**Servo motor for belt-driven feed axes**

**Who and why**
- We build machine tools under our own name and have our motors made under contract.
- We need an AC servo motor with a holding brake, pulse coder and timing pulley, ready to bolt on. Our fitters will service it.
- 6,000 a year. Mid-priced: cost matters, but a stopped machine costs more.

**Performance**
- 1 kW at 2,000 rpm; 12 N m continuous at stall; 30 N m peak.
- Our 200 V amplifier gives 190 V at the motor, 11 A continuous and 30 A peak (rms).
- The brake holds 35 N m whenever power is lost. Supply: 90 V DC.
- Position: 65,536 counts a turn, serial, 5 V.

**Loads**
- Shaft limits: 4.4 kN across at the pulley, 1.3 kN along towards the motor.
- Bearing life of 20,000 h at full speed under 1.5 kN of steady belt pull.

**Interfaces**
- 174 mm square flange, four M12 screws on a 200 mm circle, 114.3 mm H7 locating bore.
- The mounting face is a thick iron casting and may serve as a heat sink.
- Belt: ISO 13050 H8M, 30 mm wide, 24-tooth pulley, centred 45 mm ahead of the flange face.
- MIL-C-5015 receptacles on top: 22-22 power, 20-29 feedback, 10SL-3 brake.

**Size and mass**
- At most 350 mm behind the flange face and 95 mm ahead of it.
- Body within the flange's square; sockets at most 135 mm above the shaft axis, without mating plugs.
- At most 28 kg.

**Environment and service**
- Coolant spray and chips, IP65, 0 to 40 °C.
- The position sensor must be replaceable with the belt in place.
- The pulley must come off and go back without blows to the shaft.

# The design

The ratings first. 1 kW at 2,000 rpm is 1,000 / 209.4 = 4.8 N m, so stall sets the copper and full speed sets the voltage. The pulley's pitch radius is 24 × 8 / 2π = 30.6 mm, so the 30 N m peak pulls 980 N in the belt. The 4.4 kN across the shaft is a limit, while 1.5 kN is the standing load for bearing life.

**What the body is made of**

A cast frame round a round stator is the obvious layout. Inside a 174 mm flange it costs too much iron. My slots reach 73 mm from the axis, and an octagonal stack 172 mm across its flats leaves 13 mm of iron behind them. A frame 174 mm across with 8 mm walls would leave 6 mm. Half a pole's flux, 0.55 mWb, through 6 × 68 × 0.97 mm² is 1.4 T before any current flows, which leaves little for the peak. So the stack is the outer wall, and its heat reaches the air without a joint to cross.

The stack has 136 stamped sheets of 0.5 mm M400-50A, between two 4 mm steel plates. Eight 10 mm steel bars lie in the corners. Each corner is open down to its bar, so a torch can weld the sheets to it. The bars are tapped M6 at both ends and take the housing bolts.

The three housings are gravity die-cast in A356. At 6,000 a year a steel die pays, and its gentle fill suits the thick bosses. It asks for 1° of draft outside, 2° on the cores and 1.2 mm of stock on turned faces. Three 158 mm registers, H7 on h6 with 0.02 mm of least play, centre the housings. At the worst limits the rotor sits about 0.06 mm off centre, a tenth of the 0.6 mm air gap.

**Torque from ferrite, within 190 V**

Rare-earth magnets would make a shorter rotor, but this is a mid-priced motor with room to spare. Ferrite on the rotor's surface offers at most π × 103.8 / 8 × 68 = 2,770 mm² a pole. Magnets standing like spokes feed each pole from two faces, 2 × 27 × 68 = 3,670 mm². I take the spokes: eight magnets 12 mm thick, between stamped steel sectors. The sectors stop 2 mm short of the shaft, and their end plates are non-magnetic stainless steel, because a steel path there would short the magnets.

The plates are shrunk on by 0.05 mm. Stainless grows more than the shaft, so about a third of that is gone at 100 °C. The two plates then still grip with roughly 200 N m.

I estimate 1.10 mWb a pole cold and 0.93 warm. With 168 turns a phase at 133 Hz, the cold line voltage is 1.732 × 4.44 × 133.3 × 0.945 × 168 × 0.0011 = 179 V. Thirty turns a coil would generate 192 V, more than the amplifier has, so I stop at 28. Warm, the constant is about 1.25 N m/A, and 9.8 A gives 12 N m. I expect 30 N m at 26.5 A, with some saturation.

The 1.45 mm wire carries 9.8 / 1.65 = 5.9 A/mm². Copper loss at 130 °C is 3 × 9.8² × 0.76 = 219 W. The metal body has about 0.57 × 0.26 = 0.15 m² of skin, which sheds some 110 W at 60 K over the air. The rest, and the brake coil's 54 W, must leave through the flange. Insulation is class F, and a 140 °C thermostat sits on the rear coil ends in a reinforced sleeve.

**Shaft and belt pull**

The pulley's middle is 67 mm ahead of the front bearing's middle, and the bearings are 208 mm apart. The front one therefore carries 275 / 208 = 1.32 times the belt pull. I choose a 6208, rated at about 30 kN. At 1.5 kN it sees 2.0 kN and lasts (30 / 1.985)³ / 0.12 = 29,000 h. A 6206 floats at the rear against a wave washer, so that heat can lengthen the shaft.

At 4.4 kN the C45 shaft bends most where 35 mm steps up to 40: 4,400 × 52 mm over 4,210 mm³ is 54 MPa. The notches there and at the circlip groove treble that to some 160 MPa; C45 bears about 240 in rotating bending. An axial push goes through a circlip into the front bearing and the housing's shoulder.

The front bearing enters from the flange side and is held by a 102 mm keeper, so the shaft seal has to cover a wider opening. It is 35 × 106 × 7.5, a size made to order.

A keyed pulley would work loose under constant reversing. I use two pairs of taper rings, wedged by a steel cap with eight M4 screws. At 3 N m each they press with about 30 kN, and I estimate 125 N m of grip, against 49 from a new brake. The cap also keeps the belt on at the front, and a 69 mm stamped flange does so at the back. The pulley is turned from C45, with its grooves cut straight through.

**A brake that needs no power**

Behind the rotor, the brake would sit between motor and coder, shedding dust there and sending its torque back through every body joint. In front it passes torque straight into the flange housing, and a web in the intermediate shield keeps its dust from the winding.

Six springs push with 37.3 N/mm × 6.25 mm = 233 N each, 1,400 N in all. With two lined faces at a mean radius of 49.5 mm and friction of 0.35, they hold 1,400 × 0.35 × 2 × 0.0495 = 48.5 N m. I estimate 38 N m hot and worn. The 54 W coil should pull 2,300 N across the 0.25 mm gap and still release at 0.55 mm. Three posts, faced to length, set that gap. The disc slides on a sintered hub whose pointed teeth find their spaces during blind assembly.

**Coder, seals and leads**

The coder is a closed unit with its own bearings, a 2,048-line glass disc and a board that is to read it to 65,536 counts. Clamped rigidly to the shaft, it would fight every error of alignment. A moulded Oldham coupling takes up offset and has 1.5 mm of end room. Slots of ±4° in the coder's base set its phase.

A moulded glass-filled PBT cap covers the coder and carries the feedback socket. O-rings seal the housing joints, a foam gasket the cap, and nitrile gaskets the sockets.

Phase and earth leads are 2 mm², ending in a keyed plug that pushes onto the power receptacle. They hang in a bow, and the six feedback leads make a loop, so each plug can be reached before its cover closes.

**Order of work**

The shield is bolted to the wound stator, and the rotor goes in from the rear, followed by the rear housing. The front housing slides on with its brake already built, while the shaft is turned until the spline enters. Then come the front bearing, keeper and seal, the sockets, the coder, the cap and the pulley. In service, four screws open the cap and four more free the coder, with the belt untouched. Two tapped holes jack the pulley's cap off.

**Check against the brief**

- 12 N m at 9.8 A and 30 N m at 26.5 A: inside the amplifier's limits on paper, to be tested. Demagnetising at peak current must be worked out for 0 °C, where ferrite is weakest.
- 1 kW at 2,000 rpm within 190 V: to be tested. A cold motor has almost no voltage in reserve: the winding's inductive drop comes on top of the 179 V and must be worked out. One turn fewer a coil would save 6 V.
- Continuous stall at 40 °C: to be tested. It leans on the machine's casting for some 60% of the heat, so the winding's temperature needs a calculation first.
- Brake, 35 N m: met new, at 48.5, with a 90 V DC coil. Hot and worn the margin is only some 3 N m, so to be tested. Springs a tenth stronger would give 42, if the coil still releases them. New linings mean taking off the front housing.
- 65,536 counts, serial, 5 V: not shown. 2,048 lines × 32 steps give the count, but the board's circuit isn't in the model yet. It must be designed, for a housing near 100 °C.
- Bearing life: met for fatigue, 29,000 h calculated at 1.5 kN against 20,000. The grease's life in the heat is still to be calculated. At a steady 4.4 kN the front bearing would last little over 1,000 h, so that figure must stay a limit.
- Shaft limits: met, some 160 of 240 MPa at the step under 4.4 kN; 1.3 kN along puts under 10 MPa on the circlip groove, which yields at about 300.
- Flange, belt and receptacles: met. The spigot is 114.3 mm h7, and the toothed face, from 26.5 to 66 mm, takes the belt's 30 to 60 mm.
- Length: met, 312 of 350 mm behind the flange face and 83 of 95 ahead, over the screw heads.
- Body within the flange's square: met, 173.8 mm at its widest. Sockets: met, 120 of 135 mm above the axis.
- Mass: met, 25 of 28 kg.
- IP65: to be tested. The made-to-order shaft seal is a supply risk and needs a second source.
- Coder and pulley service: met, though a new coder has to be set to the rotor's poles again.
- Cost: not costed.

design.py (build123d, millimetres) builds the pieces and their assembly, and ends with product, the parts list, where each made piece names the folder of its shop programs. Its other words: bodies: what moves as one, the first standing still; joins: how the copies of a body hold; joints: a tree, each at 0 in the pose drawn; after: joints that move first; flexible: thin and springy; stops: copies that meet at the end of a range; springs: their two ends; cables: drawn only; order: each copy with the way it comes from, and how far; show: about six seconds of the product at work; stands: false if it is held, hung or bolted down; mounted: what a wall, door or bench holds; part_of: the larger machine; carries: the load of its use; yearly: how many are made in a year; spec: the ratings, loads, sizes and flows of such a product; drives: what moves each axis; tools: tool points with their payload; tolerances: datums, sizes and fits that matter, by piece. Part 1 of 3:

FILE: design.py
"""AC servo motor, 1 kW at 2,000 rpm, with holding brake, pulse coder and timing pulley."""
import math

from build123d import *


# The shaft lies along x and the flange face is x = 0. Round pieces are built along their own z,
# with y up; angles run from their x toward their y.

# Flange
FLANGE, FLANGE_R, FLANGE_T, FLANGE_PARTING = 174, 13, 11, 9
AXIS_Z = FLANGE / 2
MOUNT_R, MOUNT_D, MOUNT_MOUTH = 100, 13.5, 16  # clearance for M12
MOUNT_BOSS_D, MOUNT_BOSS_H, FLANGE_BLEND = 25, 18, 4
SPIGOT_D, SPIGOT_H = 114.3, 3.2  # h7 register of the 174 frame

# Body
BODY, BODY_R, CORNER = 172, 4, 22.5  # across flats, corner radius, angle of the first corner
FRONT_L, SHIELD_L, REAR_L, CAP_L = 83, 37, 64, 51
FRONT_FLATS, SHIELD_FLATS, REAR_FLATS = 173.8, 172.8, 173.4  # at each die's parting
DRAFT, CORE_DRAFT, BOSS_DRAFT = 1, 2, 2.2
STOCK, DIE_STOCK, LEAD = 1.2, 0.6, 0.5  # machining stock on gravity and pressure die castings, lead-in chamfer
BOLT_R, BOLT_CLEAR, BOLT_SINK_D, BOLT_SINK = 86.5, 6.6, 11, 9
FACE_BOLTS, NOTCH_BOLTS = CORNER, CORNER + 45  # each set of four takes every other corner
NOTCH_FLOOR = 80.5
SHIELD_NOTCH_R, SHIELD_NOTCH_L, REAR_NOTCH_R, REAR_NOTCH_L = 7, 7, 9, 19
RECESS_W, RECESS_X, RECESS_L, RECESS_Y, RECESS_R = 48, -33, 36, 85, 6
LABEL_L, LABEL_W, LABEL_T, LABEL_X = 52, 60, 0.2, -166

# Housing joints
REGISTER_D, REGISTER_PLAY, ROOM_R = 158, 0.02, 77  # the registers centre the rotor in the stator's bore
PILOT_PLAY = 0.1  # of the brake and the coder
REGISTER_SPIGOT_R, SPIGOT_SHORT, SPIGOT_LONG = (REGISTER_D - REGISTER_PLAY) / 2, 2, 6.5
DOWEL_D, DOWEL_L, DOWEL_R, DOWEL_ANGLE, DOWEL_HOLE, DOWEL_DEPTH = 3, 8, 85, 284, 3.2, 6  # ISO 2338
CORD, GLAND_W, GLAND_DEPTH = 1.5, 2, 1.2
FACE_RING_BORE, SPIGOT_RING_BORE, SPIGOT_GLAND_Z = 159, 155, 2
GASKET_T, GASKET_GAP = 1, 0.8
SHIELD_WEB_Z, SHIELD_WEB_T, SHIELD_BORE, SHIELD_WELL_R = 4, 4, 70, 75

# Front bearing and shaft seal
FRONT_BEARING, FRONT_BEARING_X = (40, 80, 18), -12  # 6208: it bears the 4.4 kN that the shaft may take, and lasts 20,000 h at full speed up to 1.7 kN of belt pull
SEAL_D, SEAL_W, SEAL_X = 106, 7.5, -5
SEAL_MARKS_R, SEAL_MARKS = (35.5, 45.5), 12
KEEPER_D, KEEPER_BORE, KEEPER_T, KEEPER_SCREW_R, KEEPER_TAP = 102, 71, 2.5, 46, 11
KEEPER_NIP = 0.2  # the outer ring stands proud of its seat, so that the keeper clamps it
FRONT_WALL, FRONT_LIP_D, HUB_WALL = 7, 72, 6
RIBS, RIB_ANGLE, RIB_T, RIB_H = 6, 45, 5, 29
CIRCLIP_SINK, CIRCLIP_GROOVE_W, CIRCLIP_T = 1.25, 1.85, 1.75  # DIN 471, 40 and 48

# Stator: with the magnets at 100 C, 12 N m at 9.8 A and 30 N m at 26.5 A; 5 N m at 2,000 rpm within 190 V and 4.4 A, at full field, warm or cold
SHEET_T, STACK_L, END_PLATE_T = 0.5, 68, 4
STATOR_BORE, SLOTS, SLOT_MOUTH, TOOTH_W = 105, 36, 2.4, 4.6
SLOT_NECK_R, SLOT_TOP_R, SLOT_FLOOR_R, SLOT_CORNER_R = 53.5, 54.5, 73, 3.7  # a round floor
END_PLATE_BORE, END_PLATE_STEP, END_PLATE_STOCK = 150, 2.5, 1
BAR_D, BAR_HOLE, BAR_TAP, BAR_SINK = 10, 10.1, 13, 0.5
SEAM_ROOT_W, SEAM_FLARE = 3, 35  # the open corner over each bar

# Winding and its insulation, all class F (155 C)
COIL_TURNS, WIRE_D, WIRE_METRES = 28, 1.45, 51  # turns a coil, AWG 15 wire, its length a phase
LINER_T, LINER_CUFF, WEDGE_T, WEDGE_LAP, WEDGE_CREASE, SLOT_PLAY = 0.25, 2.5, 0.5, 4, 0.3, 0.03
COIL_NECK, COIL_END, COIL_BAND, COIL_BAND_R, COIL_H = 3, 30, 5.6, (55.8, 61.7, 67.6), 12.5
COIL_GROUPS = ((0, 5, 2), (9, 14, 1), (18, 23, 2), (27, 32, 1))  # first slot, last slot, concentric coils
PHASE_TURN, LEAD_ANGLES, STAR_ANGLE = (0, 120, 60), (46, 128, 66), 330
PAPER_T, PAPER_FOOT, TIE_T, TIE_ARC, TIE_ANGLES = 0.25, 3.2, 0.3, 3, (15, 35)  # two ties in every sixth of each end
THERMOSTAT, THERMOSTAT_R, THERMOSTAT_ANGLE, SLEEVE_T, SLEEVE_CUFF = (5, 16, 4), 64.5, 235, 0.8, 5

# Rotor
POLES, POLE_T, AIR_GAP = 8, 0.5, 0.6
POLE_CROWN_R, POLE_INNER_R, POLE_HOOK, GLUE_GAP = 40, 21, 1.2, 0.05
DIMPLE_D, DIMPLE_H, DIMPLE_R = 2.5, 0.25, (28, 46)
MAGNET_R, MAGNET_W, MAGNET_T, MAGNET_LEAD = 22.5, 27, 12, 0.8
ROD_R, ROD_D, ROD_HOLE, ROD_OUT, ROD_GRIP = 37.5, 8, 8.1, 4, 0.04
ROTOR_PLATE_D, ROTOR_PLATE_T, MIDDLE_DISC_D, MIDDLE_DISC_T = 100, 5, 103, 1
CORE_PIN_OUT, CORE_PIN_DEPTH, CORE_KEYWAY = 1.5, 7, 1.8  # a pin in the shaft clocks the poles to the coupling's slot

# Shaft
SHAFT_D, SHAFT_OUT = 35, 79
HUB_SEAT_D, COLLAR_D, CORE_SEAT_D, TAIL_D = 48, 53, 38, 36
BEARING_GRIP, HUB_GRIP, SHRINK = 0.01, 0.02, 0.05
JOURNAL_X, SHAFT_END_X, CENTRE_D = -6, -243, 6
TAIL_CENTRE_D = 9  # it reaches under the coupling's slot, and carries the shaft while it is ground
KEY, KEY_SINK, KEY_WAY = (8, 7, 18), 4, 3.3  # DIN 6885 A

# Brake, rated 35 N m: the springs give 1,400 N and hold 49 N m, or 38 when hot and worn; the hot coil pulls 2,300 N across the gap and releases up to 0.55
BRAKE_D, BRAKE_BORE, BRAKE_X, BRAKE_L, BRAKE_PILOT = 142, 54, -34, 26, 2
COIL_R0, COIL_R1, COIL_DEPTH, LEAD_SLOT_W, LEAD_SLOT_DEPTH = 43, 57, 19, 6, 9
BRAKE_CIRCLE_R, SPRING_ANGLE, POST_ANGLE, BRAKE_SCREW_ANGLE = 64, 15, 45, 105
BRAKE_SCREW_SINK, BRAKE_TAP = 10, 11
SPRINGS, SPRING_D, SPRING_WIRE, SPRING_COILS, SPRING_FREE, SPRING_POCKET_D, SPRING_POCKET = 6, 11, 2, 6, 26.5, 12, 20
BRAKE_GAP, ARMATURE_T, ARMATURE_BORE, FIXED_PLATE_T = 0.25, 5.8, 69, 4.8  # ground from 6 and 5 mm plate
POST_D, POST_BORE, POST_SINK, POST_GRIP, POST_PLAY = 10, 6.2, 5, 0.04, 0.2
DISC_D, DISC_T, LINING_BORE, LINING_T = 117, 2.8, 81, 2  # ground from 3 mm plate; the posts centre the loose disc within 0.6
HUB_X, HUB_L, SPLINES, SPLINE_ROOT_R, SPLINE_TIP_R, SPLINE_W, SPLINE_PLAY = -64.5, 20, 20, 30.5, 33.5, 4.5, 0.15
SPLINE_LEAN, POINT_L, POINT_ANGLE, POINT_LAND = 20, 2.5, 35, 0.2

# Rear bearing
REAR_BEARING, REAR_BEARING_X = (30, 62, 16), -221  # 6206
WAVE_GAP, WAVE_T, WAVE_D, WAVE_BORE, WAVE_BITE = 2, 0.5, 61, 51, 0.15
REAR_WALL, REAR_LIP_D, REAR_LIP_T = 6, 52, 5
EARTH_R, EARTH_ANGLE, EARTH_BOSS, EARTH_TAP = 58, 25, 9, 8.5
GROMMET_R, GROMMET_ANGLE, GROMMET_D, LUG_T, LUG_L, LUG_BARREL_D = 64.5, 205, 10, 0.8, 15, 3.9

# Pulse coder
CODER_D, CODER_T, CODER_PILOT_D, CODER_PILOT, CODER_WEB_Z, CODER_SCREW_R, CODER_TAP = 114, 4, 62, 3, -1.5, 50, 9.5
CODER_TRIM = 4  # degrees each way in the base's slots, to phase the coder
CODER_BEARING, CODER_BEARING_Z, CODER_SEAT_PLAY, CODER_SLIP = (10, 22, 6), (3, -9), 0.03, 0.02  # 6900, bonded under preload
CODER_WAVE, CODER_WAVE_GAP = (13.6, 10.2, 0.2), 0.8
CODER_HUB_D, CODER_HUB_T, CODE_DISC, CODE_DISC_Z, CODE_DISC_FLAT = 24, 2, (12, 56, 1), -20, 5.3
TRACK_R, LED_ANGLE, LED_Z, LED_WIRE_R, LED_WIRE_ANGLE, LED_WIRE_D = 23, 180, -12, 22, 225, 5
LED_D, LED_L, LED_RIM_D, LED_RIM_T, LED_PLAY = 4.7, 6, 5.4, 0.3, 0.1  # TO-46 can with a lens
RETICLE_W, RETICLE_T, RETICLE_GAP = 7, 0.7, 0.2
BOARD_D, BOARD_T, BOARD_Z, BOARD_POST_R, BOARD_POST_ANGLE, BOARD_TAP = 84, 1.6, -23.5, 36.5, 30, 7.5
BOARD_BORE, BOARD_HOLE = 6, 3.2
SOCKETS = {"feedback": (0, 33, 6), "thermostat": (33.5, 0, 2), "lamp": (25, -25, 2)}  # place on the board, pins
SOCKET_PITCH, SOCKET_WINDOW = 2, 5.6
COVER_D, COVER_WALL, COVER_ROOM, COVER_BOSS_D = 89.8, 1.8, 3.5, 6.6
CLIP_GROOVE_D, CLIP_GROOVE_W, CLIP_T, CLIP_D = 8, 1.05, 1, 16  # DIN 6799, 8
COUPLING_D, COUPLING_T, COUPLING_PLAY, TONGUE_W, TONGUE_H, TONGUE_SLIT, TONGUE_GRIP, SLOT_DEPTH = 20, 3, 0.75, 4, 5, 1, 0.1, 5.5
TONGUE_ROOT_W, TONGUE_CREST, TONGUE_TIP_W, SLIT_SINK, SLIT_R = 3.9, 3, 3.5, 0.8, 0.4

# Cap
CAP_FLATS, CAP_RIM_FLATS, CAP_RIM_T, CAP_WALL, CAP_DRAFT, FLUTE_R = 158.6, 171.6, 3.5, 2.5, 1.5, 6
CAP_TAP, CAP_PAD_Y, CAP_PAD_W, CAP_PAD_L, PAD_DRAFT = 13.5, 84.5, 43, 45, 0.6
CAP_FOOT_D, CAP_GASKET_T = 8.4, 1.2  # four feet bear on the housing and set the foam's squeeze

# MIL-C-5015 box receptacles: flange, hole spacing, flange thickness, thread, pitch, barrel, tail diameter, tail
POWER = (41.3, 31.75, 3, 34.9, 1.41, 18.5, 31, 7)  # 22-22, 1 3/8-18 UNEF
FEEDBACK = (38.1, 29.4, 3, 31.75, 1.41, 18.5, 28, 9)  # 20-29, 1 1/4-18 UNEF
BRAKE_PLUG = (25.4, 18.3, 2.5, 15.9, 1.06, 14.3, 15, 5)  # 10SL-3, 5/8-24 UNEF
POWER_X, POWER_SEAT_Y, POWER_BLOCK_H, POWER_WAY_D, POWER_TAP = -238, 87, 10, 24, 6.5
BRAKE_PLUG_X, BRAKE_SEAT_Y, BRAKE_SEAT_W, BRAKE_BLOCK_H, BRAKE_WAY_D, BRAKE_PLUG_TAP = -65, 85.4, 28, 7.5, 14, 5.3
FEEDBACK_X, TAIL_PLAY, CUP_L, NUT_T = -284, 1.2, 3.5, 2.4
POWER_LEAD_PLUG, BRAKE_LEAD_PLUG = (21.6, 12), (11, 9)  # diameter and length; they pass the ways in the housings
LEAD_BOW, LEAD_LOOP = 44, 20  # slack of the power and feedback leads

# Pulley: 24 grooves to ISO 13050 H8M
TEETH, PULLEY_D, GROOVE_R, GROOVE_DEPTH, GROOVE_FLARE, TIP_R = 24, 59.75, 2.675, 3.54, 11.3, 0.87
PULLEY_X, PULLEY_TURN = 26.5, -9
GUIDE_D, GUIDE_T, GUIDE_SEAT_D, GUIDE_SCREW_R, GUIDE_TAP = 69, 2, 38, 23, 7.5
CLAMP_D, CLAMP_T, CLAMP_SCREWS, CLAMP_SCREW_R, CLAMP_TAP = 68, 10, 8, 23.5, 15
CLAMP_DRAW = 3  # travel that is left to the cap
TAPER_D, TAPER_W, TAPER_L, TAPER_ANGLE, TAPER_DEPTH, TAPER_GRIP = 40, 6, 7, 16.7, 19, 0.08

# Washers: outside, bore, thickness
PLAIN_WASHER, LOCK_WASHER, SEAL_WASHER = (9, 4.3, 0.8), (9, 4.3, 0.5), (7, 3.2, 0.5)

# Metric threads: pitch, tap drill, clearance hole
THREAD = {3: (0.5, 2.5, 3.4), 4: (0.7, 3.3, 4.5), 5: (0.8, 4.2, 5.5), 6: (1, 5, 6.6)}

# Stations along the shaft
SHIELD_X = -FRONT_L
STATOR_X = SHIELD_X - SHIELD_L
STACK_X = STATOR_X - END_PLATE_T
STACK_END_X = STACK_X - STACK_L
REAR_X = STACK_END_X - END_PLATE_T
BACK_X = REAR_X - REAR_L
CAP_X = BACK_X - GASKET_GAP
ARMATURE_X = BRAKE_X - BRAKE_L - BRAKE_GAP
DISC_X = ARMATURE_X - ARMATURE_T - LINING_T
FIXED_PLATE_X = DISC_X - DISC_T - LINING_T
POST_L = BRAKE_X - BRAKE_L + POST_SINK - FIXED_PLATE_X
CODER_NOSE = SHAFT_END_X - COUPLING_T - 2 * COUPLING_PLAY - BACK_X
CLAMP_X = SHAFT_OUT - CLAMP_T
PULLEY_L = CLAMP_X - CLAMP_DRAW - PULLEY_X
TAPER_X = PULLEY_X + PULLEY_L - TAPER_DEPTH
CORE_PIN_X = STACK_X + ROTOR_PLATE_T / 2
SHEETS = round(STACK_L / SHEET_T)
HALF_L = (STACK_L - MIDDLE_DISC_T) / 2
POLE_SHEETS = round(HALF_L / POLE_T)

UP = (Align.CENTER, Align.CENTER, Align.MIN)
DOWN = (Align.CENTER, Align.CENTER, Align.MAX)


def rise(length, angle):
    return length * math.tan(math.radians(angle))


def polar(r, angle):
    return r * math.cos(math.radians(angle)), r * math.sin(math.radians(angle))


def angles(count, first=0):
    return [first + 360 / count * k for k in range(count)]


def square(side):
    return [(x * side / 2, y * side / 2) for x, y in ((1, 1), (-1, 1), (-1, -1), (1, -1))]


def outline(corners, plane=Plane.XY):
    """A face through (u, v) corners; a third number rounds that corner."""
    with BuildSketch() as sketch:
        Polygon(*[c[:2] for c in corners], align=None)
        for u, v, radius in (c for c in corners if len(c) == 3):
            fillet(sketch.vertices().sort_by_distance((u, v))[0], radius)
    face = sketch.face()
    return plane * (face if face.normal_at().Z > 0 else -face)


def section(corners):
    """Half a section through (r, z) corners, to revolve about z."""
    return outline(corners, Plane.XZ)


def octagon(flats, z=0, notches=(), notch_r=0, notch_floor=NOTCH_FLOOR, blend=2):
    """The body's outline, with a round notch at each of the given corners."""
    with BuildSketch() as sketch:
        RegularPolygon(flats / 2, 8, major_radius=False, rotation=CORNER)
        if notches:
            corners = [Vector(v) for v in sketch.vertices()]
            with Locations(*[polar(notch_floor + notch_r, a) for a in notches]):
                Circle(notch_r, mode=Mode.SUBTRACT)
            is_corner = lambda v: any((Vector(v) - c).length < 0.01 for c in corners)
            fillet([v for v in sketch.vertices() if not is_corner(v) and abs(math.hypot(v.X, v.Y) - notch_floor) > 0.01], blend)
            if left := [v for v in sketch.vertices() if is_corner(v)]:
                fillet(left, BODY_R)
        else:
            fillet(sketch.vertices(), BODY_R)
    return Plane.XY.offset(z) * sketch.face()


def drilled_depth(size, depth):
    return depth + 2 * THREAD[size][0]


def tapped(size, depth):
    """A blind tapped hole down from z = 0."""
    core, floor = THREAD[size][1] / 2, -drilled_depth(size, depth)
    with BuildPart() as hole:
        revolve(section([(0, 0), (size / 2, 0), (size / 2, -depth), (core, -depth), (core, floor), (0, floor - rise(core, 20))]), Axis.Z)
    return hole.part


def top_face(z, y):
    """A plane on top of a housing, at height y."""
    return Plane((0, y, z), x_dir=(1, 0, 0), z_dir=(0, 1, 0))


def rear_face(z):
    return Plane((0, 0, z), x_dir=(1, 0, 0), z_dir=(0, 0, -1))


# Housings. Each is a gravity die casting with its stock, less what the lathe and the mill take off.

KEEPER_FLOOR = FRONT_BEARING_X - KEEPER_NIP


def flange_blends(plate):
    """The coves where the body's four slanted flats run into the flange's back."""
    r, z = FRONT_FLATS / 2 - 0.25, 0.1 - FLANGE_T
    cove = section([(r - 2, z + 1), (r + 2 * FLANGE_BLEND, z + 1), (r + 2 * FLANGE_BLEND, z), (r, z, FLANGE_BLEND + 1), (r, z - 2 * FLANGE_BLEND), (r - 2, z - 2 * FLANGE_BLEND)])
    with BuildPart() as part:
        for a in angles(4, 45):
            extrude(Rot(0, 0, a) * cove, amount=rise(r, CORNER), both=True)
        extrude(plate, amount=-3 * FLANGE_BLEND, taper=25, mode=Mode.INTERSECT)
    return part.part


def front_casting():
    seal, seat, lip = KEEPER_D / 2 + 0.5 - STOCK, FRONT_BEARING[1] / 2 - STOCK, FRONT_LIP_D / 2 - STOCK
    floor, shoulder, end = KEEPER_FLOOR + STOCK, FRONT_BEARING_X - FRONT_BEARING[2] + STOCK, BRAKE_X - STOCK
    mouth, hub, well = REGISTER_D / 2 - STOCK, FRONT_BEARING[1] / 2 + HUB_WALL, SEAL_D / 2 + HUB_WALL
    with BuildPart() as part:
        with BuildSketch(Plane.XY.offset(-FLANGE_PARTING)) as plate:
            RectangleRounded(FLANGE, FLANGE, FLANGE_R)
        extrude(amount=FLANGE_PARTING + STOCK, taper=4)
        extrude(plate.sketch, amount=FLANGE_PARTING - FLANGE_T, taper=25)
        extrude(octagon(FRONT_FLATS, -FLANGE_PARTING), amount=FLANGE_PARTING - FRONT_L - STOCK, taper=DRAFT)
        for a in angles(4, 45):
            with BuildSketch(Plane.XY.offset(-FLANGE_PARTING)):
                with Locations(polar(MOUNT_R - 10, a)):
                    SlotCenterToCenter(20, MOUNT_BOSS_D + 1, rotation=a)
            extrude(amount=FLANGE_PARTING - MOUNT_BOSS_H, taper=4)
        add(flange_blends(plate.sketch))
        with Locations((0, 0, STOCK)):
            Cone(SPIGOT_D / 2 + STOCK + 0.2, SPIGOT_D / 2 + STOCK, SPIGOT_H, align=UP)
        # brake room, round the bearing hub
        revolve(section([(0, -FRONT_L - STOCK), (mouth, -FRONT_L - STOCK), (mouth - rise(FRONT_L - FRONT_WALL, CORE_DRAFT), -FRONT_WALL, 2),
                         (well + 0.6, -FRONT_WALL, 2), (well, FRONT_BEARING_X - HUB_WALL, 3), (hub + 0.8, FRONT_BEARING_X - HUB_WALL, 2),
                         (hub, end, 1), (0, end)]), Axis.Z, mode=Mode.SUBTRACT)
        for a in angles(RIBS, RIB_ANGLE):
            with BuildSketch(Plane.XY.offset(1 - FRONT_WALL)):
                with Locations(polar((hub + mouth) / 2, a)):
                    Rectangle(mouth - hub + 6, RIB_T + 1.5, rotation=a)
            extrude(amount=FRONT_WALL - 1 - RIB_H, taper=BOSS_DRAFT)
            with Locations((*polar(KEEPER_SCREW_R, a), FRONT_BEARING_X - 1)):
                Cone(4.8, 5.6, RIB_H + FRONT_BEARING_X + 1, align=DOWN)
        with Locations((0, 0, 1 - FRONT_WALL)), PolarLocations(BRAKE_CIRCLE_R, 3, BRAKE_SCREW_ANGLE):
            Cone(5.5, 6.7, 1 - FRONT_WALL - end, align=DOWN)
        # cored from the flange face: seal and bearing seats, mounting holes
        revolve(section([(0, SPIGOT_H + STOCK), (SEAL_D / 2 - STOCK, SPIGOT_H + STOCK), (SEAL_D / 2 - STOCK - 0.5, SEAL_X + STOCK), (seal, SEAL_X + STOCK),
                         (seal - 0.4, floor, 1), (seat + 0.2, floor), (seat - 0.5, shoulder, 1), (lip, shoulder), (lip - 0.4, end), (0, end)]), Axis.Z, mode=Mode.SUBTRACT)
        with Locations((0, 0, STOCK)), PolarLocations(MOUNT_R, 4, 45):
            Cone(MOUNT_D / 2 - 1.1, MOUNT_D / 2 - 0.3, MOUNT_BOSS_H + STOCK, align=DOWN, mode=Mode.SUBTRACT)
    return part.part


def lead_in(r, z, size=LEAD):
    """Corners of the chamfer where a bore of radius r opens upward at z."""
    return [(r + size, z), (r, z - size)]


FRONT_SPIGOT = [(SPIGOT_D / 2 - LEAD, SPIGOT_H), (SPIGOT_D / 2, SPIGOT_H - LEAD), (SPIGOT_D / 2, 0), (120, 0)]
FRONT_BORES = [*lead_in(SEAL_D / 2, SPIGOT_H), (SEAL_D / 2, SEAL_X), (KEEPER_D / 2 + 0.5, SEAL_X), (KEEPER_D / 2 + 0.5, KEEPER_FLOOR),
               *lead_in(FRONT_BEARING[1] / 2, KEEPER_FLOOR), (FRONT_BEARING[1] / 2, FRONT_BEARING_X - FRONT_BEARING[2]),
               (FRONT_LIP_D / 2, FRONT_BEARING_X - FRONT_BEARING[2]), (FRONT_LIP_D / 2, BRAKE_X - 1)]
FRONT_REGISTER = [(REGISTER_D / 2 + 1, -FRONT_L), (REGISTER_D / 2, 1.5 - FRONT_L), (REGISTER_D / 2, SPIGOT_LONG + 0.5 - FRONT_L), (ROOM_R, SPIGOT_LONG + 0.5 - FRONT_L)]


def make_front_housing():
    with BuildPart() as part:
        add(front_casting())
        revolve(section([(0, 5), (0, BRAKE_X - 1), *FRONT_BORES[::-1], *FRONT_SPIGOT, (120, 5)]), Axis.Z, mode=Mode.SUBTRACT)
        revolve(section([(ROOM_R, -FRONT_L - 2), (100, -FRONT_L - 2), (100, -FRONT_L), *FRONT_REGISTER]), Axis.Z, mode=Mode.SUBTRACT)
        with Locations((0, 0, BRAKE_X)):
            Cylinder(BRAKE_D / 2 + 1, 2, align=DOWN, mode=Mode.SUBTRACT)
        with PolarLocations(MOUNT_R, 4, 45):
            CounterSinkHole(MOUNT_D / 2, MOUNT_MOUTH / 2, MOUNT_BOSS_H + 1, counter_sink_angle=90)
        with PolarLocations(BOLT_R, 4, FACE_BOLTS):
            CounterBoreHole(BOLT_CLEAR / 2, BOLT_SINK_D / 2, BOLT_SINK, FRONT_L + 1)
        with Locations((0, 0, KEEPER_FLOOR)), PolarLocations(KEEPER_SCREW_R, RIBS, RIB_ANGLE):
            add(tapped(4, KEEPER_TAP), mode=Mode.SUBTRACT)
        with Locations(*[rear_face(BRAKE_X).shift_origin((*polar(BRAKE_CIRCLE_R, a), BRAKE_X)) for a in angles(3, BRAKE_SCREW_ANGLE)]):
            add(tapped(5, BRAKE_TAP), mode=Mode.SUBTRACT)
        with BuildSketch(top_face(RECESS_X, RECESS_Y)):
            RectangleRounded(RECESS_W, RECESS_L, RECESS_R)
        extrude(amount=3, mode=Mode.SUBTRACT)
        with BuildSketch(top_face(BRAKE_PLUG_X, BRAKE_SEAT_Y)):
            RectangleRounded(BRAKE_SEAT_W, BRAKE_SEAT_W + 2, 3.5)
        extrude(amount=3, mode=Mode.SUBTRACT)
        with Locations(top_face(BRAKE_PLUG_X, BRAKE_SEAT_Y)):
            Hole(BRAKE_WAY_D / 2, 12)
            with Locations(*square(BRAKE_PLUG[1])):
                add(tapped(3, BRAKE_PLUG_TAP), mode=Mode.SUBTRACT)
    return part.part


def spigot(z, length, way):
    """Corners of a register spigot that stands on the joint face at z, from its tip outward."""
    r, tip = REGISTER_SPIGOT_R, z + way * length
    return [(ROOM_R - 3, tip), (r - LEAD, tip), (r, tip - way * LEAD), (r, z), (100, z)]


def face_gland(z, way):
    r = (FACE_RING_BORE + CORD - GLAND_W) / 2
    return section([(r, z), (r + GLAND_W, z), (r + GLAND_W, z - way * GLAND_DEPTH), (r, z - way * GLAND_DEPTH)])


def shield_casting():
    rim, nose, tail, web = REGISTER_D / 2 + STOCK, SPIGOT_LONG + STOCK, -SHIELD_L - SPIGOT_SHORT - STOCK, -SHIELD_WEB_Z - SHIELD_WEB_T
    with BuildPart() as part:
        extrude(octagon(SHIELD_FLATS, -SHIELD_NOTCH_L), amount=SHIELD_NOTCH_L - SHIELD_L - STOCK, taper=DRAFT)
        extrude(octagon(SHIELD_FLATS, -SHIELD_NOTCH_L, angles(4, NOTCH_BOLTS), SHIELD_NOTCH_R, NOTCH_FLOOR + 0.5, 1), amount=SHIELD_NOTCH_L + STOCK, taper=BOSS_DRAFT)
        with Locations((0, 0, STOCK)):
            Cone(rim + 0.1, rim - 0.2, SPIGOT_LONG, align=UP)
        with Locations((0, 0, tail)):
            Cone(rim - 0.2, rim, SPIGOT_SHORT, align=UP)
        # a web keeps the brake's dust from the winding
        revolve(section([(0, nose), (SHIELD_WELL_R, nose), (SHIELD_WELL_R - 0.6, -SHIELD_WEB_Z, 2), (SHIELD_BORE / 2 + 0.4, -SHIELD_WEB_Z), (SHIELD_BORE / 2, web),
                         (ROOM_R - rise(web - tail, CORE_DRAFT), web, 2), (ROOM_R, tail), (0, tail)]), Axis.Z, mode=Mode.SUBTRACT)
    return part.part


def make_shield():
    gland = REGISTER_D / 2 - GLAND_DEPTH
    with BuildPart() as part:
        add(shield_casting())
        revolve(section([*spigot(0, SPIGOT_LONG, 1), (100, 9), (ROOM_R - 3, 9)]), Axis.Z, mode=Mode.SUBTRACT)
        revolve(section([*spigot(-SHIELD_L, SPIGOT_SHORT, -1), (100, -SHIELD_L - 4), (ROOM_R - 3, -SHIELD_L - 4)]), Axis.Z, mode=Mode.SUBTRACT)
        revolve(section([(gland, SPIGOT_GLAND_Z), (gland + 2, SPIGOT_GLAND_Z), (gland + 2, SPIGOT_GLAND_Z + GLAND_W), (gland, SPIGOT_GLAND_Z + GLAND_W)]), Axis.Z, mode=Mode.SUBTRACT)
        revolve(face_gland(-SHIELD_L, -1), Axis.Z, mode=Mode.SUBTRACT)
        with PolarLocations(BOLT_R, 8, CORNER):
            Hole(BOLT_CLEAR / 2)
        with Locations((*polar(DOWEL_R, DOWEL_ANGLE), -SHIELD_L)):
            Cylinder(DOWEL_HOLE / 2, DOWEL_DEPTH, align=UP, mode=Mode.SUBTRACT)
    return part.part


REAR_HUB_Z = REAR_BEARING_X - REAR_X + 1
REAR_LIP_Z = REAR_BEARING_X - REAR_X - REAR_BEARING[2] - WAVE_GAP
REAR_BORE = [*lead_in(REAR_BEARING[1] / 2, REAR_HUB_Z), (REAR_BEARING[1] / 2, REAR_LIP_Z), (REAR_LIP_D / 2 - 1, REAR_LIP_Z)]
CODER_SEAT = [(CODER_PILOT_D / 2 + LEAD, -REAR_L), (CODER_PILOT_D / 2, LEAD - REAR_L), (CODER_PILOT_D / 2, CODER_PILOT + 1 - REAR_L), (CODER_PILOT_D / 2 - 2.5, CODER_PILOT + 1 - REAR_L)]
EARTH_Z = REAR_WALL + EARTH_BOSS - REAR_L


def rear_casting():
    parting, rim, nose, back = REAR_NOTCH_L - REAR_L, REGISTER_D / 2 + STOCK, SPIGOT_SHORT + STOCK, -REAR_L - STOCK
    wall, seat, hub, lip = REAR_WALL - REAR_L, REAR_BEARING[1] / 2 - STOCK, REAR_BEARING[1] / 2 + HUB_WALL, REAR_LIP_Z - REAR_LIP_T
    with BuildPart() as part:
        extrude(octagon(REAR_FLATS, parting), amount=STOCK - parting, taper=DRAFT)
        extrude(octagon(REAR_FLATS, parting, angles(4, NOTCH_BOLTS), REAR_NOTCH_R, NOTCH_FLOOR + 0.4), amount=back - parting, taper=2)
        with Locations((0, 0, STOCK)):
            Cone(rim + 0.2, rim, SPIGOT_SHORT, align=UP)
        # seat of the power block
        with BuildSketch(Plane((0, POWER_SEAT_Y - 3.5, parting))) as pad:
            RectangleRounded(POWER[0] + 3, 9, 1.5)
        extrude(amount=POWER_X - REAR_X + POWER[0] / 2 + 0.5 - parting, taper=1)
        extrude(pad.sketch, amount=POWER_X - REAR_X - POWER[0] / 2 - 0.5 - parting, taper=1.2)
        # room for the coil ends, bearing hub and bosses
        revolve(section([(0, nose), (ROOM_R, nose), (ROOM_R - rise(nose - wall, CORE_DRAFT), wall, 3), (hub + rise(REAR_HUB_Z + STOCK - wall, CORE_DRAFT), wall, 3), (hub, REAR_HUB_Z + STOCK, 1),
                         (seat + 0.2, REAR_HUB_Z + STOCK), (seat - 0.5, REAR_LIP_Z + STOCK, 1), (REAR_LIP_D / 2 + 0.4, REAR_LIP_Z + STOCK), (REAR_LIP_D / 2, lip),
                         (CODER_PILOT_D / 2 - STOCK - rise(lip - back, CORE_DRAFT), lip, 1.5), (CODER_PILOT_D / 2 - STOCK, back), (0, back)]), Axis.Z, mode=Mode.SUBTRACT)
        with Locations((0, 0, wall)):
            with PolarLocations(CODER_SCREW_R, 4):
                Cone(5.3, 4.8, 8, align=UP)
            with Locations(polar(EARTH_R, EARTH_ANGLE)):
                Cone(5.6, 5, EARTH_BOSS + STOCK, align=UP)
    return part.part


def make_rear_housing():
    with BuildPart() as part:
        add(rear_casting())
        revolve(section([*spigot(0, SPIGOT_SHORT, 1), (100, 4), (ROOM_R - 3, 4)]), Axis.Z, mode=Mode.SUBTRACT)
        revolve(face_gland(0, 1), Axis.Z, mode=Mode.SUBTRACT)
        revolve(section([*REAR_BORE, (REAR_LIP_D / 2 - 1, REAR_HUB_Z + 2), (40, REAR_HUB_Z + 2), (40, REAR_HUB_Z)]), Axis.Z, mode=Mode.SUBTRACT)
        revolve(section([*CODER_SEAT, (CODER_PILOT_D / 2 - 2.5, -REAR_L - 2), (100, -REAR_L - 2), (100, -REAR_L)]), Axis.Z, mode=Mode.SUBTRACT)
        with PolarLocations(BOLT_R, 4, NOTCH_BOLTS):
            Hole(BOLT_CLEAR / 2)
        with Locations(polar(DOWEL_R, 180 - DOWEL_ANGLE)):
            Hole(DOWEL_HOLE / 2, DOWEL_DEPTH)
        with Locations(rear_face(-REAR_L)):
            with PolarLocations(BOLT_R, 4, -FACE_BOLTS):
                add(tapped(4, CAP_TAP), mode=Mode.SUBTRACT)
            with PolarLocations(CODER_SCREW_R, 4):
                add(tapped(4, CODER_TAP), mode=Mode.SUBTRACT)
            with Locations(polar(GROMMET_R, -GROMMET_ANGLE)):
                Hole(GROMMET_D / 2, REAR_WALL + 1)
        with Locations((*polar(EARTH_R, EARTH_ANGLE), EARTH_Z)):
            Cylinder(6, 2, align=UP, mode=Mode.SUBTRACT)
            add(tapped(4, EARTH_TAP), mode=Mode.SUBTRACT)
        with Locations(top_face(POWER_X - REAR_X, POWER_SEAT_Y)):
            Box(POWER[0] + 8, POWER[0] + 8, 3, align=UP, mode=Mode.SUBTRACT)
            Hole(POWER_WAY_D / 2, 14)
            with Locations(*square(POWER[1])):
                add(tapped(3, POWER_TAP), mode=Mode.SUBTRACT)
    return part.part


def cap_shell():
    """The cap as its cavity and core form it."""
    flutes = angles(8, CORNER)
    with BuildPart() as part:
        extrude(octagon(CAP_FLATS, -CAP_RIM_T, flutes, FLUTE_R, blend=4), amount=CAP_RIM_T - CAP_L, taper=CAP_DRAFT)
        fillet(part.faces().sort_by(Axis.Z)[0].edges(), 2)
        extrude(octagon(CAP_RIM_FLATS), amount=-CAP_RIM_T, taper=2)
        with BuildSketch(Plane((0, CAP_PAD_Y - 5, -CAP_RIM_T))):
            Rectangle(CAP_PAD_W, 14)
        extrude(amount=CAP_RIM_T - CAP_PAD_L, taper=PAD_DRAFT)
        with Locations(top_face(-CAP_RIM_T - CAP_L / 2, CAP_PAD_Y)):
            Box(CAP_PAD_W + 1, CAP_L, 5, align=UP, mode=Mode.SUBTRACT)
        extrude(octagon(CAP_FLATS - 2 * CAP_WALL + 0.2, 0, flutes, FLUTE_R + CAP_WALL, NOTCH_FLOOR - CAP_WALL + 0.1), amount=CAP_WALL - CAP_L, taper=CAP_DRAFT, mode=Mode.SUBTRACT)
        fillet(part.faces().filter_by(Plane.XY).sort_by(Axis.Z)[1].edges(), 1)
        with BuildSketch(Plane((0, CAP_PAD_Y - CAP_WALL - 5, 0))):
            RectangleRounded(CAP_PAD_W - 2 * CAP_WALL, 10, 0.8)
        extrude(amount=CAP_WALL - CAP_PAD_L, taper=PAD_DRAFT, mode=Mode.SUBTRACT)
    return part.part


def cap_side_core():
    """What the side core forms: the receptacle's way and its four screw holes."""
    with BuildPart() as part:
        with Locations(top_face(FEEDBACK_X - CAP_X, CAP_PAD_Y)):
            Cone((FEEDBACK[6] + TAIL_PLAY) / 2 - 0.1, (FEEDBACK[6] + TAIL_PLAY) / 2, CAP_WALL + 1, align=DOWN)
            with Locations(*square(FEEDBACK[1])):
                Cone(THREAD[3][2] / 2, THREAD[3][2] / 2 + 0.1, CAP_WALL + 1, align=DOWN)
    return part.part


def make_cap():
    with BuildPart() as part:
        add(cap_shell())
        add(cap_side_core(), mode=Mode.SUBTRACT)
        with Locations((0, 0, GASKET_GAP)), PolarLocations(BOLT_R, 4, FACE_BOLTS):
            Cone(CAP_FOOT_D / 2, CAP_FOOT_D / 2 - 0.1, GASKET_GAP, align=DOWN)
            Cone(THREAD[4][2] / 2 + 0.1, THREAD[4][2] / 2, CAP_RIM_T + GASKET_GAP, align=DOWN, mode=Mode.SUBTRACT)
    return part.part


def plug_block(plug, height):
    with BuildPart() as part:
        with BuildSketch():
            RectangleRounded(plug[0] + 0.6, plug[0] + 0.6, 2)
        extrude(amount=height, taper=1.8)
        bore, hole = (plug[6] + TAIL_PLAY) / 2, THREAD[3][2] / 2
        Cone(bore + rise(height, 3.5), bore, height, align=UP, mode=Mode.SUBTRACT)
        with Locations(*square(plug[1])):
            Cone(hole + rise(height, 3), hole, height, align=UP, mode=Mode.SUBTRACT)
    return part.part


def make_power_block():
    return plug_block(POWER, POWER_BLOCK_H)


def make_brake_block():
    return plug_block(BRAKE_PLUG, BRAKE_BLOCK_H)


def plug_gasket(plug):
    with BuildPart() as part:
        with BuildSketch():
            RectangleRounded(plug[0], plug[0], 2)
            Circle((plug[6] + TAIL_PLAY) / 2, mode=Mode.SUBTRACT)
            with Locations(*square(plug[1])):
                Circle(THREAD[3][2] / 2, mode=Mode.SUBTRACT)
        extrude(amount=GASKET_T)
    return part.part


def make_power_gasket():
    return plug_gasket(POWER)


def make_brake_gasket():
    return plug_gasket(BRAKE_PLUG)


def make_feedback_gasket():
    return plug_gasket(FEEDBACK)


def make_cap_gasket():
    with BuildPart() as part:
        with BuildSketch():
            add(octagon(CAP_RIM_FLATS - 0.6))
            Circle(ROOM_R - 2, mode=Mode.SUBTRACT)
            with PolarLocations(BOLT_R, 4, FACE_BOLTS):
                Circle(CAP_FOOT_D / 2 + 0.1, mode=Mode.SUBTRACT)
        extrude(amount=CAP_GASKET_T)
    return part.part


def make_label():
    with BuildPart() as part:
        with BuildSketch():
            RectangleRounded(LABEL_L, LABEL_W, 1.5)
        extrude(amount=LABEL_T)
    return part.part


# Stator

def slot_half(r, inset=0):
    """Half a slot's width at r; the teeth have parallel flanks."""
    return rise(r, 180 / SLOTS) - TOOTH_W / 2 - inset


def mirrored(corners):
    return corners + [(c[0], -c[1], *c[2:]) for c in corners[::-1]]


SLOT = mirrored([(STATOR_BORE / 2 - 1, SLOT_MOUTH / 2), (SLOT_NECK_R, SLOT_MOUTH / 2), (SLOT_TOP_R, slot_half(SLOT_TOP_R)), (SLOT_FLOOR_R, slot_half(SLOT_FLOOR_R), SLOT_CORNER_R)])


BAR_CREST = BOLT_R + math.sqrt(BAR_HOLE ** 2 - SEAM_ROOT_W ** 2) / 2
OPEN_CORNER = mirrored([(BAR_CREST - 1, SEAM_ROOT_W / 2), (BAR_CREST, SEAM_ROOT_W / 2), (BAR_CREST + 2, SEAM_ROOT_W / 2 + rise(2, SEAM_FLARE))])


def make_stator_sheet():
    # each corner is open down to its bar, for the torch
    with BuildPart() as part:
        with BuildSketch():
            add(octagon(BODY))
            Circle(STATOR_BORE / 2, mode=Mode.SUBTRACT)
            with PolarLocations(0, SLOTS):
                add(outline(SLOT), mode=Mode.SUBTRACT)
            with PolarLocations(BOLT_R, 8, CORNER):
                Circle(BAR_HOLE / 2, mode=Mode.SUBTRACT)
            with PolarLocations(0, 8, CORNER):
                add(outline(OPEN_CORNER), mode=Mode.SUBTRACT)
        extrude(amount=SHEET_T)
    return part.part


def make_corner_seam():
    """The weld metal that fills an open corner, dressed flush before painting."""
    with BuildPart() as part:
        with BuildSketch():
            add(outline(OPEN_CORNER))
            add(octagon(BODY), rotation=-CORNER, mode=Mode.INTERSECT)
            with Locations((BOLT_R, 0)):
                Circle(BAR_D / 2, mode=Mode.SUBTRACT)
        extrude(amount=-STACK_L)
    return part.part


END_PLATE_SEAT = [*lead_in(REGISTER_D / 2, END_PLATE_T, 0.3), (REGISTER_D / 2, END_PLATE_T - END_PLATE_STEP), (END_PLATE_BORE / 2 - 1, END_PLATE_T - END_PLATE_STEP)]


def end_plate_blank(stock=0):
    with BuildPart() as part:
        with BuildSketch():
            add(octagon(BODY))
            Circle(END_PLATE_BORE / 2, mode=Mode.SUBTRACT)
        extrude(amount=END_PLATE_T + stock)
    return part.part


def make_stator_plate():
    with BuildPart() as part:
        add(end_plate_blank())
        revolve(section([*END_PLATE_SEAT, (END_PLATE_BORE / 2 - 1, END_PLATE_T)]), Axis.Z, mode=Mode.SUBTRACT)
        with PolarLocations(BOLT_R, 8, CORNER):
            Hole(BAR_HOLE / 2)
        with Locations(polar(DOWEL_R, DOWEL_ANGLE)):
            Hole(DOWEL_D / 2)
    return part.part


BAR_L = STACK_L + 2 * (END_PLATE_T - BAR_SINK)


def make_stator_bar():
    with BuildPart() as part:
        Cylinder(BAR_D / 2, BAR_L, align=DOWN)
        chamfer(part.edges().filter_by(GeomType.CIRCLE), 0.3)
        with Locations(Plane.XY, rear_face(-BAR_L)):
            add(tapped(6, BAR_TAP), mode=Mode.SUBTRACT)
    return part.part


LINER_L = STACK_L + 2 * LINER_CUFF
LINED = SLOT_PLAY + LINER_T


def liner_side(inset):
    """Along one flank, from the slot's shoulder to its floor."""
    floor = SLOT_FLOOR_R - inset
    return [(SLOT_TOP_R, slot_half(SLOT_TOP_R, inset)), (floor, slot_half(floor, inset), SLOT_CORNER_R - inset)]


def wedge_side(depth):
    """From the wedge's bridge to the end of one leg, at a depth into its wall."""
    bridge, end = SLOT_TOP_R + depth, SLOT_TOP_R + WEDGE_LAP
    return [(bridge, slot_half(bridge, LINED + depth), WEDGE_CREASE + WEDGE_T - depth), (end, slot_half(end, LINED + depth))]


WEDGE = [*mirrored(wedge_side(0)[::-1]), *mirrored(wedge_side(WEDGE_T)[::-1])[::-1]]
BUNDLE = mirrored([*wedge_side(WEDGE_T), wedge_side(0)[1], liner_side(LINED)[1]])


def make_slot_liner():
    with BuildPart() as part:
        extrude(outline([*mirrored(liner_side(SLOT_PLAY)), *mirrored(liner_side(LINED))[::-1]]), amount=LINER_L)
    return part.part


def make_slot_wedge():
    """A channel whose legs lie inside the liner: 4 mm of creepage from copper to tooth."""
    with BuildPart() as part:
        extrude(outline(WEDGE), amount=LINER_L)
    return part.part


def coil_slots(first, last, coils):
    return [*range(first, first + coils), *range(last - coils + 1, last + 1)]


def make_winding(phase):
    """Six coils in series, 0.53 ohms. The ends of the three phases lie in three tiers."""
    pitch, half = 360 / SLOTS, STACK_L / 2
    r0, r1 = COIL_BAND_R[phase], COIL_BAND_R[phase] + COIL_BAND
    leg, root = pitch / 4, half + COIL_NECK - 0.3
    with BuildPart() as part:
        for first, last, coils in COIL_GROUPS:
            crown = section([(r0, root), (r1, root), (r1, half + COIL_END, 2), (r0, half + COIL_END, 2)])
            revolve(Rot(0, 0, first * pitch - leg) * crown, Axis.Z, (last - first) * pitch + 2 * leg)
            eye = section([(r0 - 1, half), (r1 + 1, half), (r1 + 1, half + COIL_END - coils * COIL_H), (r0 - 1, half + COIL_END - coils * COIL_H)])
            revolve(Rot(0, 0, (first + coils - 1) * pitch + leg) * eye, Axis.Z, (last - first - 2 * coils + 2) * pitch - 2 * leg, mode=Mode.SUBTRACT)
            for slot in coil_slots(first, last, coils):
                extrude(Rot(0, 0, slot * pitch) * outline(BUNDLE), amount=half + COIL_NECK)
        mirror(about=Plane.XY)
        link = 2 - half - COIL_END
        revolve(section([(r0 + 1.5, link), (r1 - 1.5, link), (r1 - 1.5, link + 2.5), (r0 + 1.5, link + 2.5)]), Axis.Z)
    return part.part


PAPER_R = [(inner + COIL_BAND + outer - PAPER_T) / 2 for inner, outer in zip(COIL_BAND_R, COIL_BAND_R[1:])]
PAPER_H = COIL_END - PAPER_FOOT


def make_inner_phase_paper():
    return pierced_ring(2 * (PAPER_R[0] + PAPER_T), 2 * PAPER_R[0], PAPER_H)


def make_outer_phase_paper():
    return pierced_ring(2 * (PAPER_R[1] + PAPER_T), 2 * PAPER_R[1], PAPER_H)


def make_lacing():
    """One tie of tape round all three tiers; it passes between two slots."""
    r0, r1 = COIL_BAND_R[0], COIL_BAND_R[2] + COIL_BAND
    loop = lambda t: section([(r0 - t, PAPER_FOOT - t), (r1 + t, PAPER_FOOT - t), (r1 + t, COIL_END + t, 2 + t), (r0 - t, COIL_END + t, 2 + t)])
    with BuildPart() as part:
        revolve(Rot(0, 0, -TIE_ARC / 2) * (loop(TIE_T) - loop(0)), Axis.Z, TIE_ARC)
    return part.part


def make_thermostat():
    with BuildPart() as part:
        Box(*THERMOSTAT, align=UP)
        fillet(part.edges().filter_by(Axis.Y), 1)
    return part.part


def make_thermostat_sleeve():
    """Shut at one end; it reaches past the thermostat, over the start of its leads."""
    width, length, height = THERMOSTAT
    with BuildPart() as part:
        with BuildSketch(Plane.XZ.offset(-length / 2 - SLEEVE_T)):
            RectangleRounded(width + 2 * SLEEVE_T, height + 2 * SLEEVE_T, 1 + SLEEVE_T, align=(Align.CENTER, Align.MIN))
        extrude(amount=SLEEVE_T + length + SLEEVE_CUFF)
        offset(amount=-SLEEVE_T, openings=part.faces().sort_by(Axis.Y)[0])
    return part.part


# Rotor

# Each step from the pulley back: diameter, where it ends, whether it is ground
SHAFT_STEPS = [(SHAFT_D, JOURNAL_X, True), (FRONT_BEARING[0] + BEARING_GRIP, FRONT_BEARING_X - FRONT_BEARING[2], True), (HUB_SEAT_D + HUB_GRIP, HUB_X - HUB_L, True),
               (COLLAR_D, STACK_X + ROTOR_PLATE_T, False), (CORE_SEAT_D + SHRINK, STACK_END_X - ROTOR_PLATE_T - 2, True), (TAIL_D, REAR_BEARING_X, False),
               (REAR_BEARING[0] + BEARING_GRIP, SHAFT_END_X, True)]


def shaft_profile(stock=0):
    corners, start, before = [], SHAFT_OUT, 0
    for (d, end, ground), (after, *_) in zip(SHAFT_STEPS, [*SHAFT_STEPS[1:], (0,)]):
        r, lead = d / 2 + stock * ground, LEAD + stock * ground
        corners += [(r - lead, start), (r, start - lead)] if d > before else [(r, start)]
        corners += [(r, end + lead), (r - lead, end)] if d > after else [(r, end)]
        start, before = end, d
    return corners


KEY_X = HUB_X - HUB_L / 2
CIRCLIP_GROOVES = [(FRONT_BEARING[0] / 2 - CIRCLIP_SINK, FRONT_BEARING_X), (HUB_SEAT_D / 2 - CIRCLIP_SINK, HUB_X)]

def make_shaft():
    centre, tail_centre = rise(CENTRE_D / 2, 60), rise(TAIL_CENTRE_D / 2, 60)
    with BuildPart() as part:
        revolve(section([(0, SHAFT_OUT - centre), (CENTRE_D / 2, SHAFT_OUT), *shaft_profile(), (TAIL_CENTRE_D / 2, SHAFT_END_X), (0, SHAFT_END_X + tail_centre)]), Axis.Z)
        for r, z in CIRCLIP_GROOVES:
            revolve(section([(r, z), (r + 3, z), (r + 3, z + CIRCLIP_GROOVE_W), (r, z + CIRCLIP_GROOVE_W)]), Axis.Z, mode=Mode.SUBTRACT)
        with BuildSketch(top_face(KEY_X, HUB_SEAT_D / 2 - KEY_SINK)):
            SlotOverall(KEY[2], KEY[0], rotation=90)
        extrude(amount=KEY[1], mode=Mode.SUBTRACT)
        with Locations((0, 0, SHAFT_END_X)):
            Box(TAIL_D, TONGUE_W, SLOT_DEPTH, align=UP, mode=Mode.SUBTRACT)
        with Locations(top_face(CORE_PIN_X, CORE_SEAT_D / 2)):
            Hole(DOWEL_D / 2, CORE_PIN_DEPTH)
    return part.part


def make_key():
    with BuildPart() as part:
        with BuildSketch():
            SlotOverall(KEY[2], KEY[0])
        extrude(amount=KEY[1])
    return part.part


def make_dowel():
    with BuildPart() as part:
        Cylinder(DOWEL_D / 2, DOWEL_L, align=UP)
        chamfer(part.edges().filter_by(GeomType.CIRCLE), 0.3)
    return part.part


def pole_blank():
    """One sector: a bulged face for a sine-wave field, and a hook under each magnet."""
    tip = STATOR_BORE / 2 - AIR_GAP
    with BuildPart() as part:
        with BuildSketch() as sketch:
            with Locations((tip - POLE_CROWN_R, 0)):
                Circle(POLE_CROWN_R)
            Polygon((0, 0), polar(2 * tip, -180 / POLES), polar(2 * tip, 180 / POLES), align=None, mode=Mode.INTERSECT)
            Circle(POLE_INNER_R, mode=Mode.SUBTRACT)
            with PolarLocations(0, 2, -180 / POLES, 720 / POLES):
                Rectangle(2 * tip, MAGNET_T - 2 * POLE_HOOK, mode=Mode.SUBTRACT)
                with Locations((MAGNET_R - GLUE_GAP + tip / 2, 0)):
                    Rectangle(tip, MAGNET_T + 2 * GLUE_GAP, mode=Mode.SUBTRACT)
            fillet(sketch.vertices().sort_by(Axis.Y)[0:1] + sketch.vertices().sort_by(Axis.Y)[-1:], 1)
            with Locations((ROD_R, 0)):
                Circle(ROD_HOLE / 2, mode=Mode.SUBTRACT)
        extrude(amount=POLE_T)
    return part.part


def make_pole_sheet():
    """Two half-sheared dimples lock it to the next sheet, so that the poles leave the die as packs."""
    with BuildPart() as part:
        add(pole_blank())
        with Locations(*[(r, 0, 0) for r in DIMPLE_R]):
            Cylinder(DIMPLE_D / 2, POLE_T + DIMPLE_H, align=UP)
            Cylinder(DIMPLE_D / 2, DIMPLE_H, align=UP, mode=Mode.SUBTRACT)
    return part.part


def make_pole_end_sheet():
    """Its dimples are punched through, which parts one pack from the next."""
    with BuildPart() as part:
        add(pole_blank())
        with Locations(*[(r, 0) for r in DIMPLE_R]):
            Hole(DIMPLE_D / 2)
    return part.part


def make_magnet():
    with BuildPart() as part:
        Box(MAGNET_W, MAGNET_T, STACK_L, align=DOWN)
        chamfer(part.edges().filter_by(Axis.Z, reverse=True), MAGNET_LEAD)
    return part.part


ROD_L = STACK_L + 2 * (ROTOR_PLATE_T + ROD_OUT)


def make_rotor_rod():
    with BuildPart() as part:
        Cylinder((ROD_D + ROD_GRIP) / 2, ROD_L, align=DOWN)
        chamfer(part.edges().filter_by(GeomType.CIRCLE), LEAD)
    return part.part


def make_rotor_plate():
    with BuildPart() as part:
        revolve(section([(ROTOR_PLATE_D / 2, 0), (ROTOR_PLATE_D / 2, ROTOR_PLATE_T), *lead_in(CORE_SEAT_D / 2, ROTOR_PLATE_T), (CORE_SEAT_D / 2, 0)]), Axis.Z)
        with PolarLocations(ROD_R, POLES):
            Hole(ROD_D / 2)
        Box(CORE_SEAT_D / 2 + CORE_KEYWAY, DOWEL_D, ROTOR_PLATE_T, align=(Align.MIN, Align.CENTER, Align.MIN), mode=Mode.SUBTRACT)
    return part.part


def make_middle_disc():
    with BuildPart() as part:
        with BuildSketch():
            Circle(MIDDLE_DISC_D / 2)
            Circle(CORE_SEAT_D / 2 + 0.1, mode=Mode.SUBTRACT)
            with PolarLocations(ROD_R, POLES):
                Circle(ROD_HOLE / 2, mode=Mode.SUBTRACT)
            with PolarLocations(MAGNET_R + MAGNET_W / 2, POLES, 180 / POLES):
                RectangleRounded(MAGNET_W + 0.3, MAGNET_T + 0.3, 0.4, mode=Mode.SUBTRACT)
        extrude(amount=MIDDLE_DISC_T)
    return part.part


def pierced_ring(outer, bore, thickness, hole=0, circle_r=0, count=0, first=0):
    with BuildPart() as part:
        with BuildSketch():
            Circle(outer / 2)
            Circle(bore / 2, mode=Mode.SUBTRACT)
            if count:
                with PolarLocations(circle_r, count, first):
                    Circle(hole / 2, mode=Mode.SUBTRACT)
        extrude(amount=thickness)
    return part.part


def make_keeper():
    return pierced_ring(KEEPER_D, KEEPER_BORE, KEEPER_T, THREAD[4][2], KEEPER_SCREW_R, RIBS, RIB_ANGLE)


# Brake

BRAKE_PILOT_PROFILE = [(FRONT_LIP_D / 2 - LEAD, BRAKE_PILOT), ((FRONT_LIP_D - PILOT_PLAY) / 2, BRAKE_PILOT - LEAD), ((FRONT_LIP_D - PILOT_PLAY) / 2, 0),
                       (BRAKE_D / 2 - LEAD, 0), (BRAKE_D / 2, -LEAD)]


def make_brake_body():
    floor = COIL_DEPTH - BRAKE_L
    with BuildPart() as part:
        revolve(section([(BRAKE_BORE / 2, BRAKE_PILOT), *BRAKE_PILOT_PROFILE, (BRAKE_D / 2, -BRAKE_L), (COIL_R1, -BRAKE_L), (COIL_R1, floor),
                         (COIL_R0, floor), (COIL_R0, -BRAKE_L), (BRAKE_BORE / 2, -BRAKE_L)]), Axis.Z)
        with Locations((0, 0, -BRAKE_L)):
            with PolarLocations(BRAKE_CIRCLE_R, SPRINGS, SPRING_ANGLE):
                Cylinder(SPRING_POCKET_D / 2, SPRING_POCKET, align=UP, mode=Mode.SUBTRACT)
            with PolarLocations(BRAKE_CIRCLE_R, 3, POST_ANGLE):
                Cylinder(POST_D / 2, POST_SINK, align=UP, mode=Mode.SUBTRACT)
                Hole(6 / 2)
            with PolarLocations(BRAKE_CIRCLE_R, 3, BRAKE_SCREW_ANGLE):
                Cylinder(5, BRAKE_SCREW_SINK, align=UP, mode=Mode.SUBTRACT)
                Hole(THREAD[5][2] / 2)
            with Locations((0, BRAKE_CIRCLE_R, 0)):
                Box(LEAD_SLOT_W, BRAKE_D / 2 - COIL_R1 + 4, LEAD_SLOT_DEPTH, align=UP, mode=Mode.SUBTRACT)
    return part.part


def make_brake_coil():
    return pierced_ring(2 * COIL_R1 - 0.4, 2 * COIL_R0 + 0.4, COIL_DEPTH - 1)


def make_brake_spring():
    return pierced_ring(SPRING_D, SPRING_D - 2 * SPRING_WIRE, SPRING_POCKET + BRAKE_GAP)


def make_armature():
    return pierced_ring(BRAKE_D, ARMATURE_BORE, ARMATURE_T, POST_D, BRAKE_CIRCLE_R, 3, POST_ANGLE)


def make_fixed_plate():
    return pierced_ring(BRAKE_D, ARMATURE_BORE, FIXED_PLATE_T, THREAD[6][2], BRAKE_CIRCLE_R, 3, POST_ANGLE)


POST_SHANK_R, POST_FOOT_R = (POST_D - POST_PLAY) / 2, (POST_D + POST_GRIP) / 2
POST_PROFILE = [(POST_SHANK_R - 0.3, -POST_L), (POST_SHANK_R, 0.3 - POST_L), (POST_SHANK_R, 0.2 - POST_SINK), (POST_FOOT_R, 0.4 - POST_SINK), (POST_FOOT_R, -0.3), (POST_FOOT_R - 0.3, 0)]


def make_brake_post():
    with BuildPart() as part:
        revolve(section([(POST_BORE / 2, -POST_L), *POST_PROFILE, (POST_BORE / 2, 0)]), Axis.Z)
    return part.part


def spline(play):
    """The hub's teeth, with leaning flanks."""
    corners, lean = [], rise(SPLINE_TIP_R - SPLINE_ROOT_R, SPLINE_LEAN) / 2
    for a in angles(SPLINES, 90):
        for r, half in ((SPLINE_ROOT_R, -SPLINE_W / 2 - lean), (SPLINE_TIP_R, lean - SPLINE_W / 2), (SPLINE_TIP_R, SPLINE_W / 2 - lean), (SPLINE_ROOT_R, SPLINE_W / 2 + lean)):
            corners.append(polar(r + 2 * play, a + math.degrees((half + math.copysign(play, half)) / r)))
    return corners


def make_brake_disc():
    with BuildPart() as part:
        with BuildSketch():
            Circle(DISC_D / 2)
            add(outline(spline(SPLINE_PLAY)), mode=Mode.SUBTRACT)
        extrude(amount=DISC_T)
    return part.part


def make_lining():
    return pierced_ring(DISC_D, LINING_BORE, LINING_T)


def hub_blank(stock=0):
    """Each tooth ends in a point, which finds its gap in the disc."""
    flank = lambda r: (r, SPLINE_W / 2 - POINT_LAND + rise((SPLINE_ROOT_R + SPLINE_TIP_R) / 2 - r, SPLINE_LEAN))
    with BuildPart() as part:
        extrude(outline(spline(0), Plane.XY.offset(-POINT_L)), amount=POINT_L - HUB_L)
        with BuildSketch(Plane.XY.offset(-POINT_L)):
            with PolarLocations(0, SPLINES, 90):
                add(outline(mirrored([flank(SPLINE_TIP_R - POINT_LAND), flank(SPLINE_ROOT_R - 3)])))
        extrude(amount=POINT_L, taper=POINT_ANGLE)
        Cone(SPLINE_ROOT_R - 2 * POINT_LAND, SPLINE_ROOT_R - 2 * POINT_LAND - rise(POINT_L, 10), POINT_L, align=DOWN)
        Hole(HUB_SEAT_D / 2 - stock)
        Box(KEY[0], HUB_SEAT_D / 2 + KEY_WAY, HUB_L, align=(Align.CENTER, Align.MIN, Align.MAX), mode=Mode.SUBTRACT)
    return part.part


def make_brake_hub():
    with BuildPart() as part:
        add(hub_blank())
        with Locations((0, 0, -HUB_L)):
            Cone(HUB_SEAT_D / 2 + LEAD, HUB_SEAT_D / 2 - LEAD, 2 * LEAD, align=UP, mode=Mode.SUBTRACT)
    return part.part


# Pulse coder

CODER_LIP_D = CODER_BEARING[1] - 3
CODER_TUBE_Z = CODER_BEARING_Z[1] - CODER_BEARING[2]
CODER_SPACER_L = CODER_BEARING_Z[0] - CODER_BEARING_Z[1] - CODER_BEARING[2]
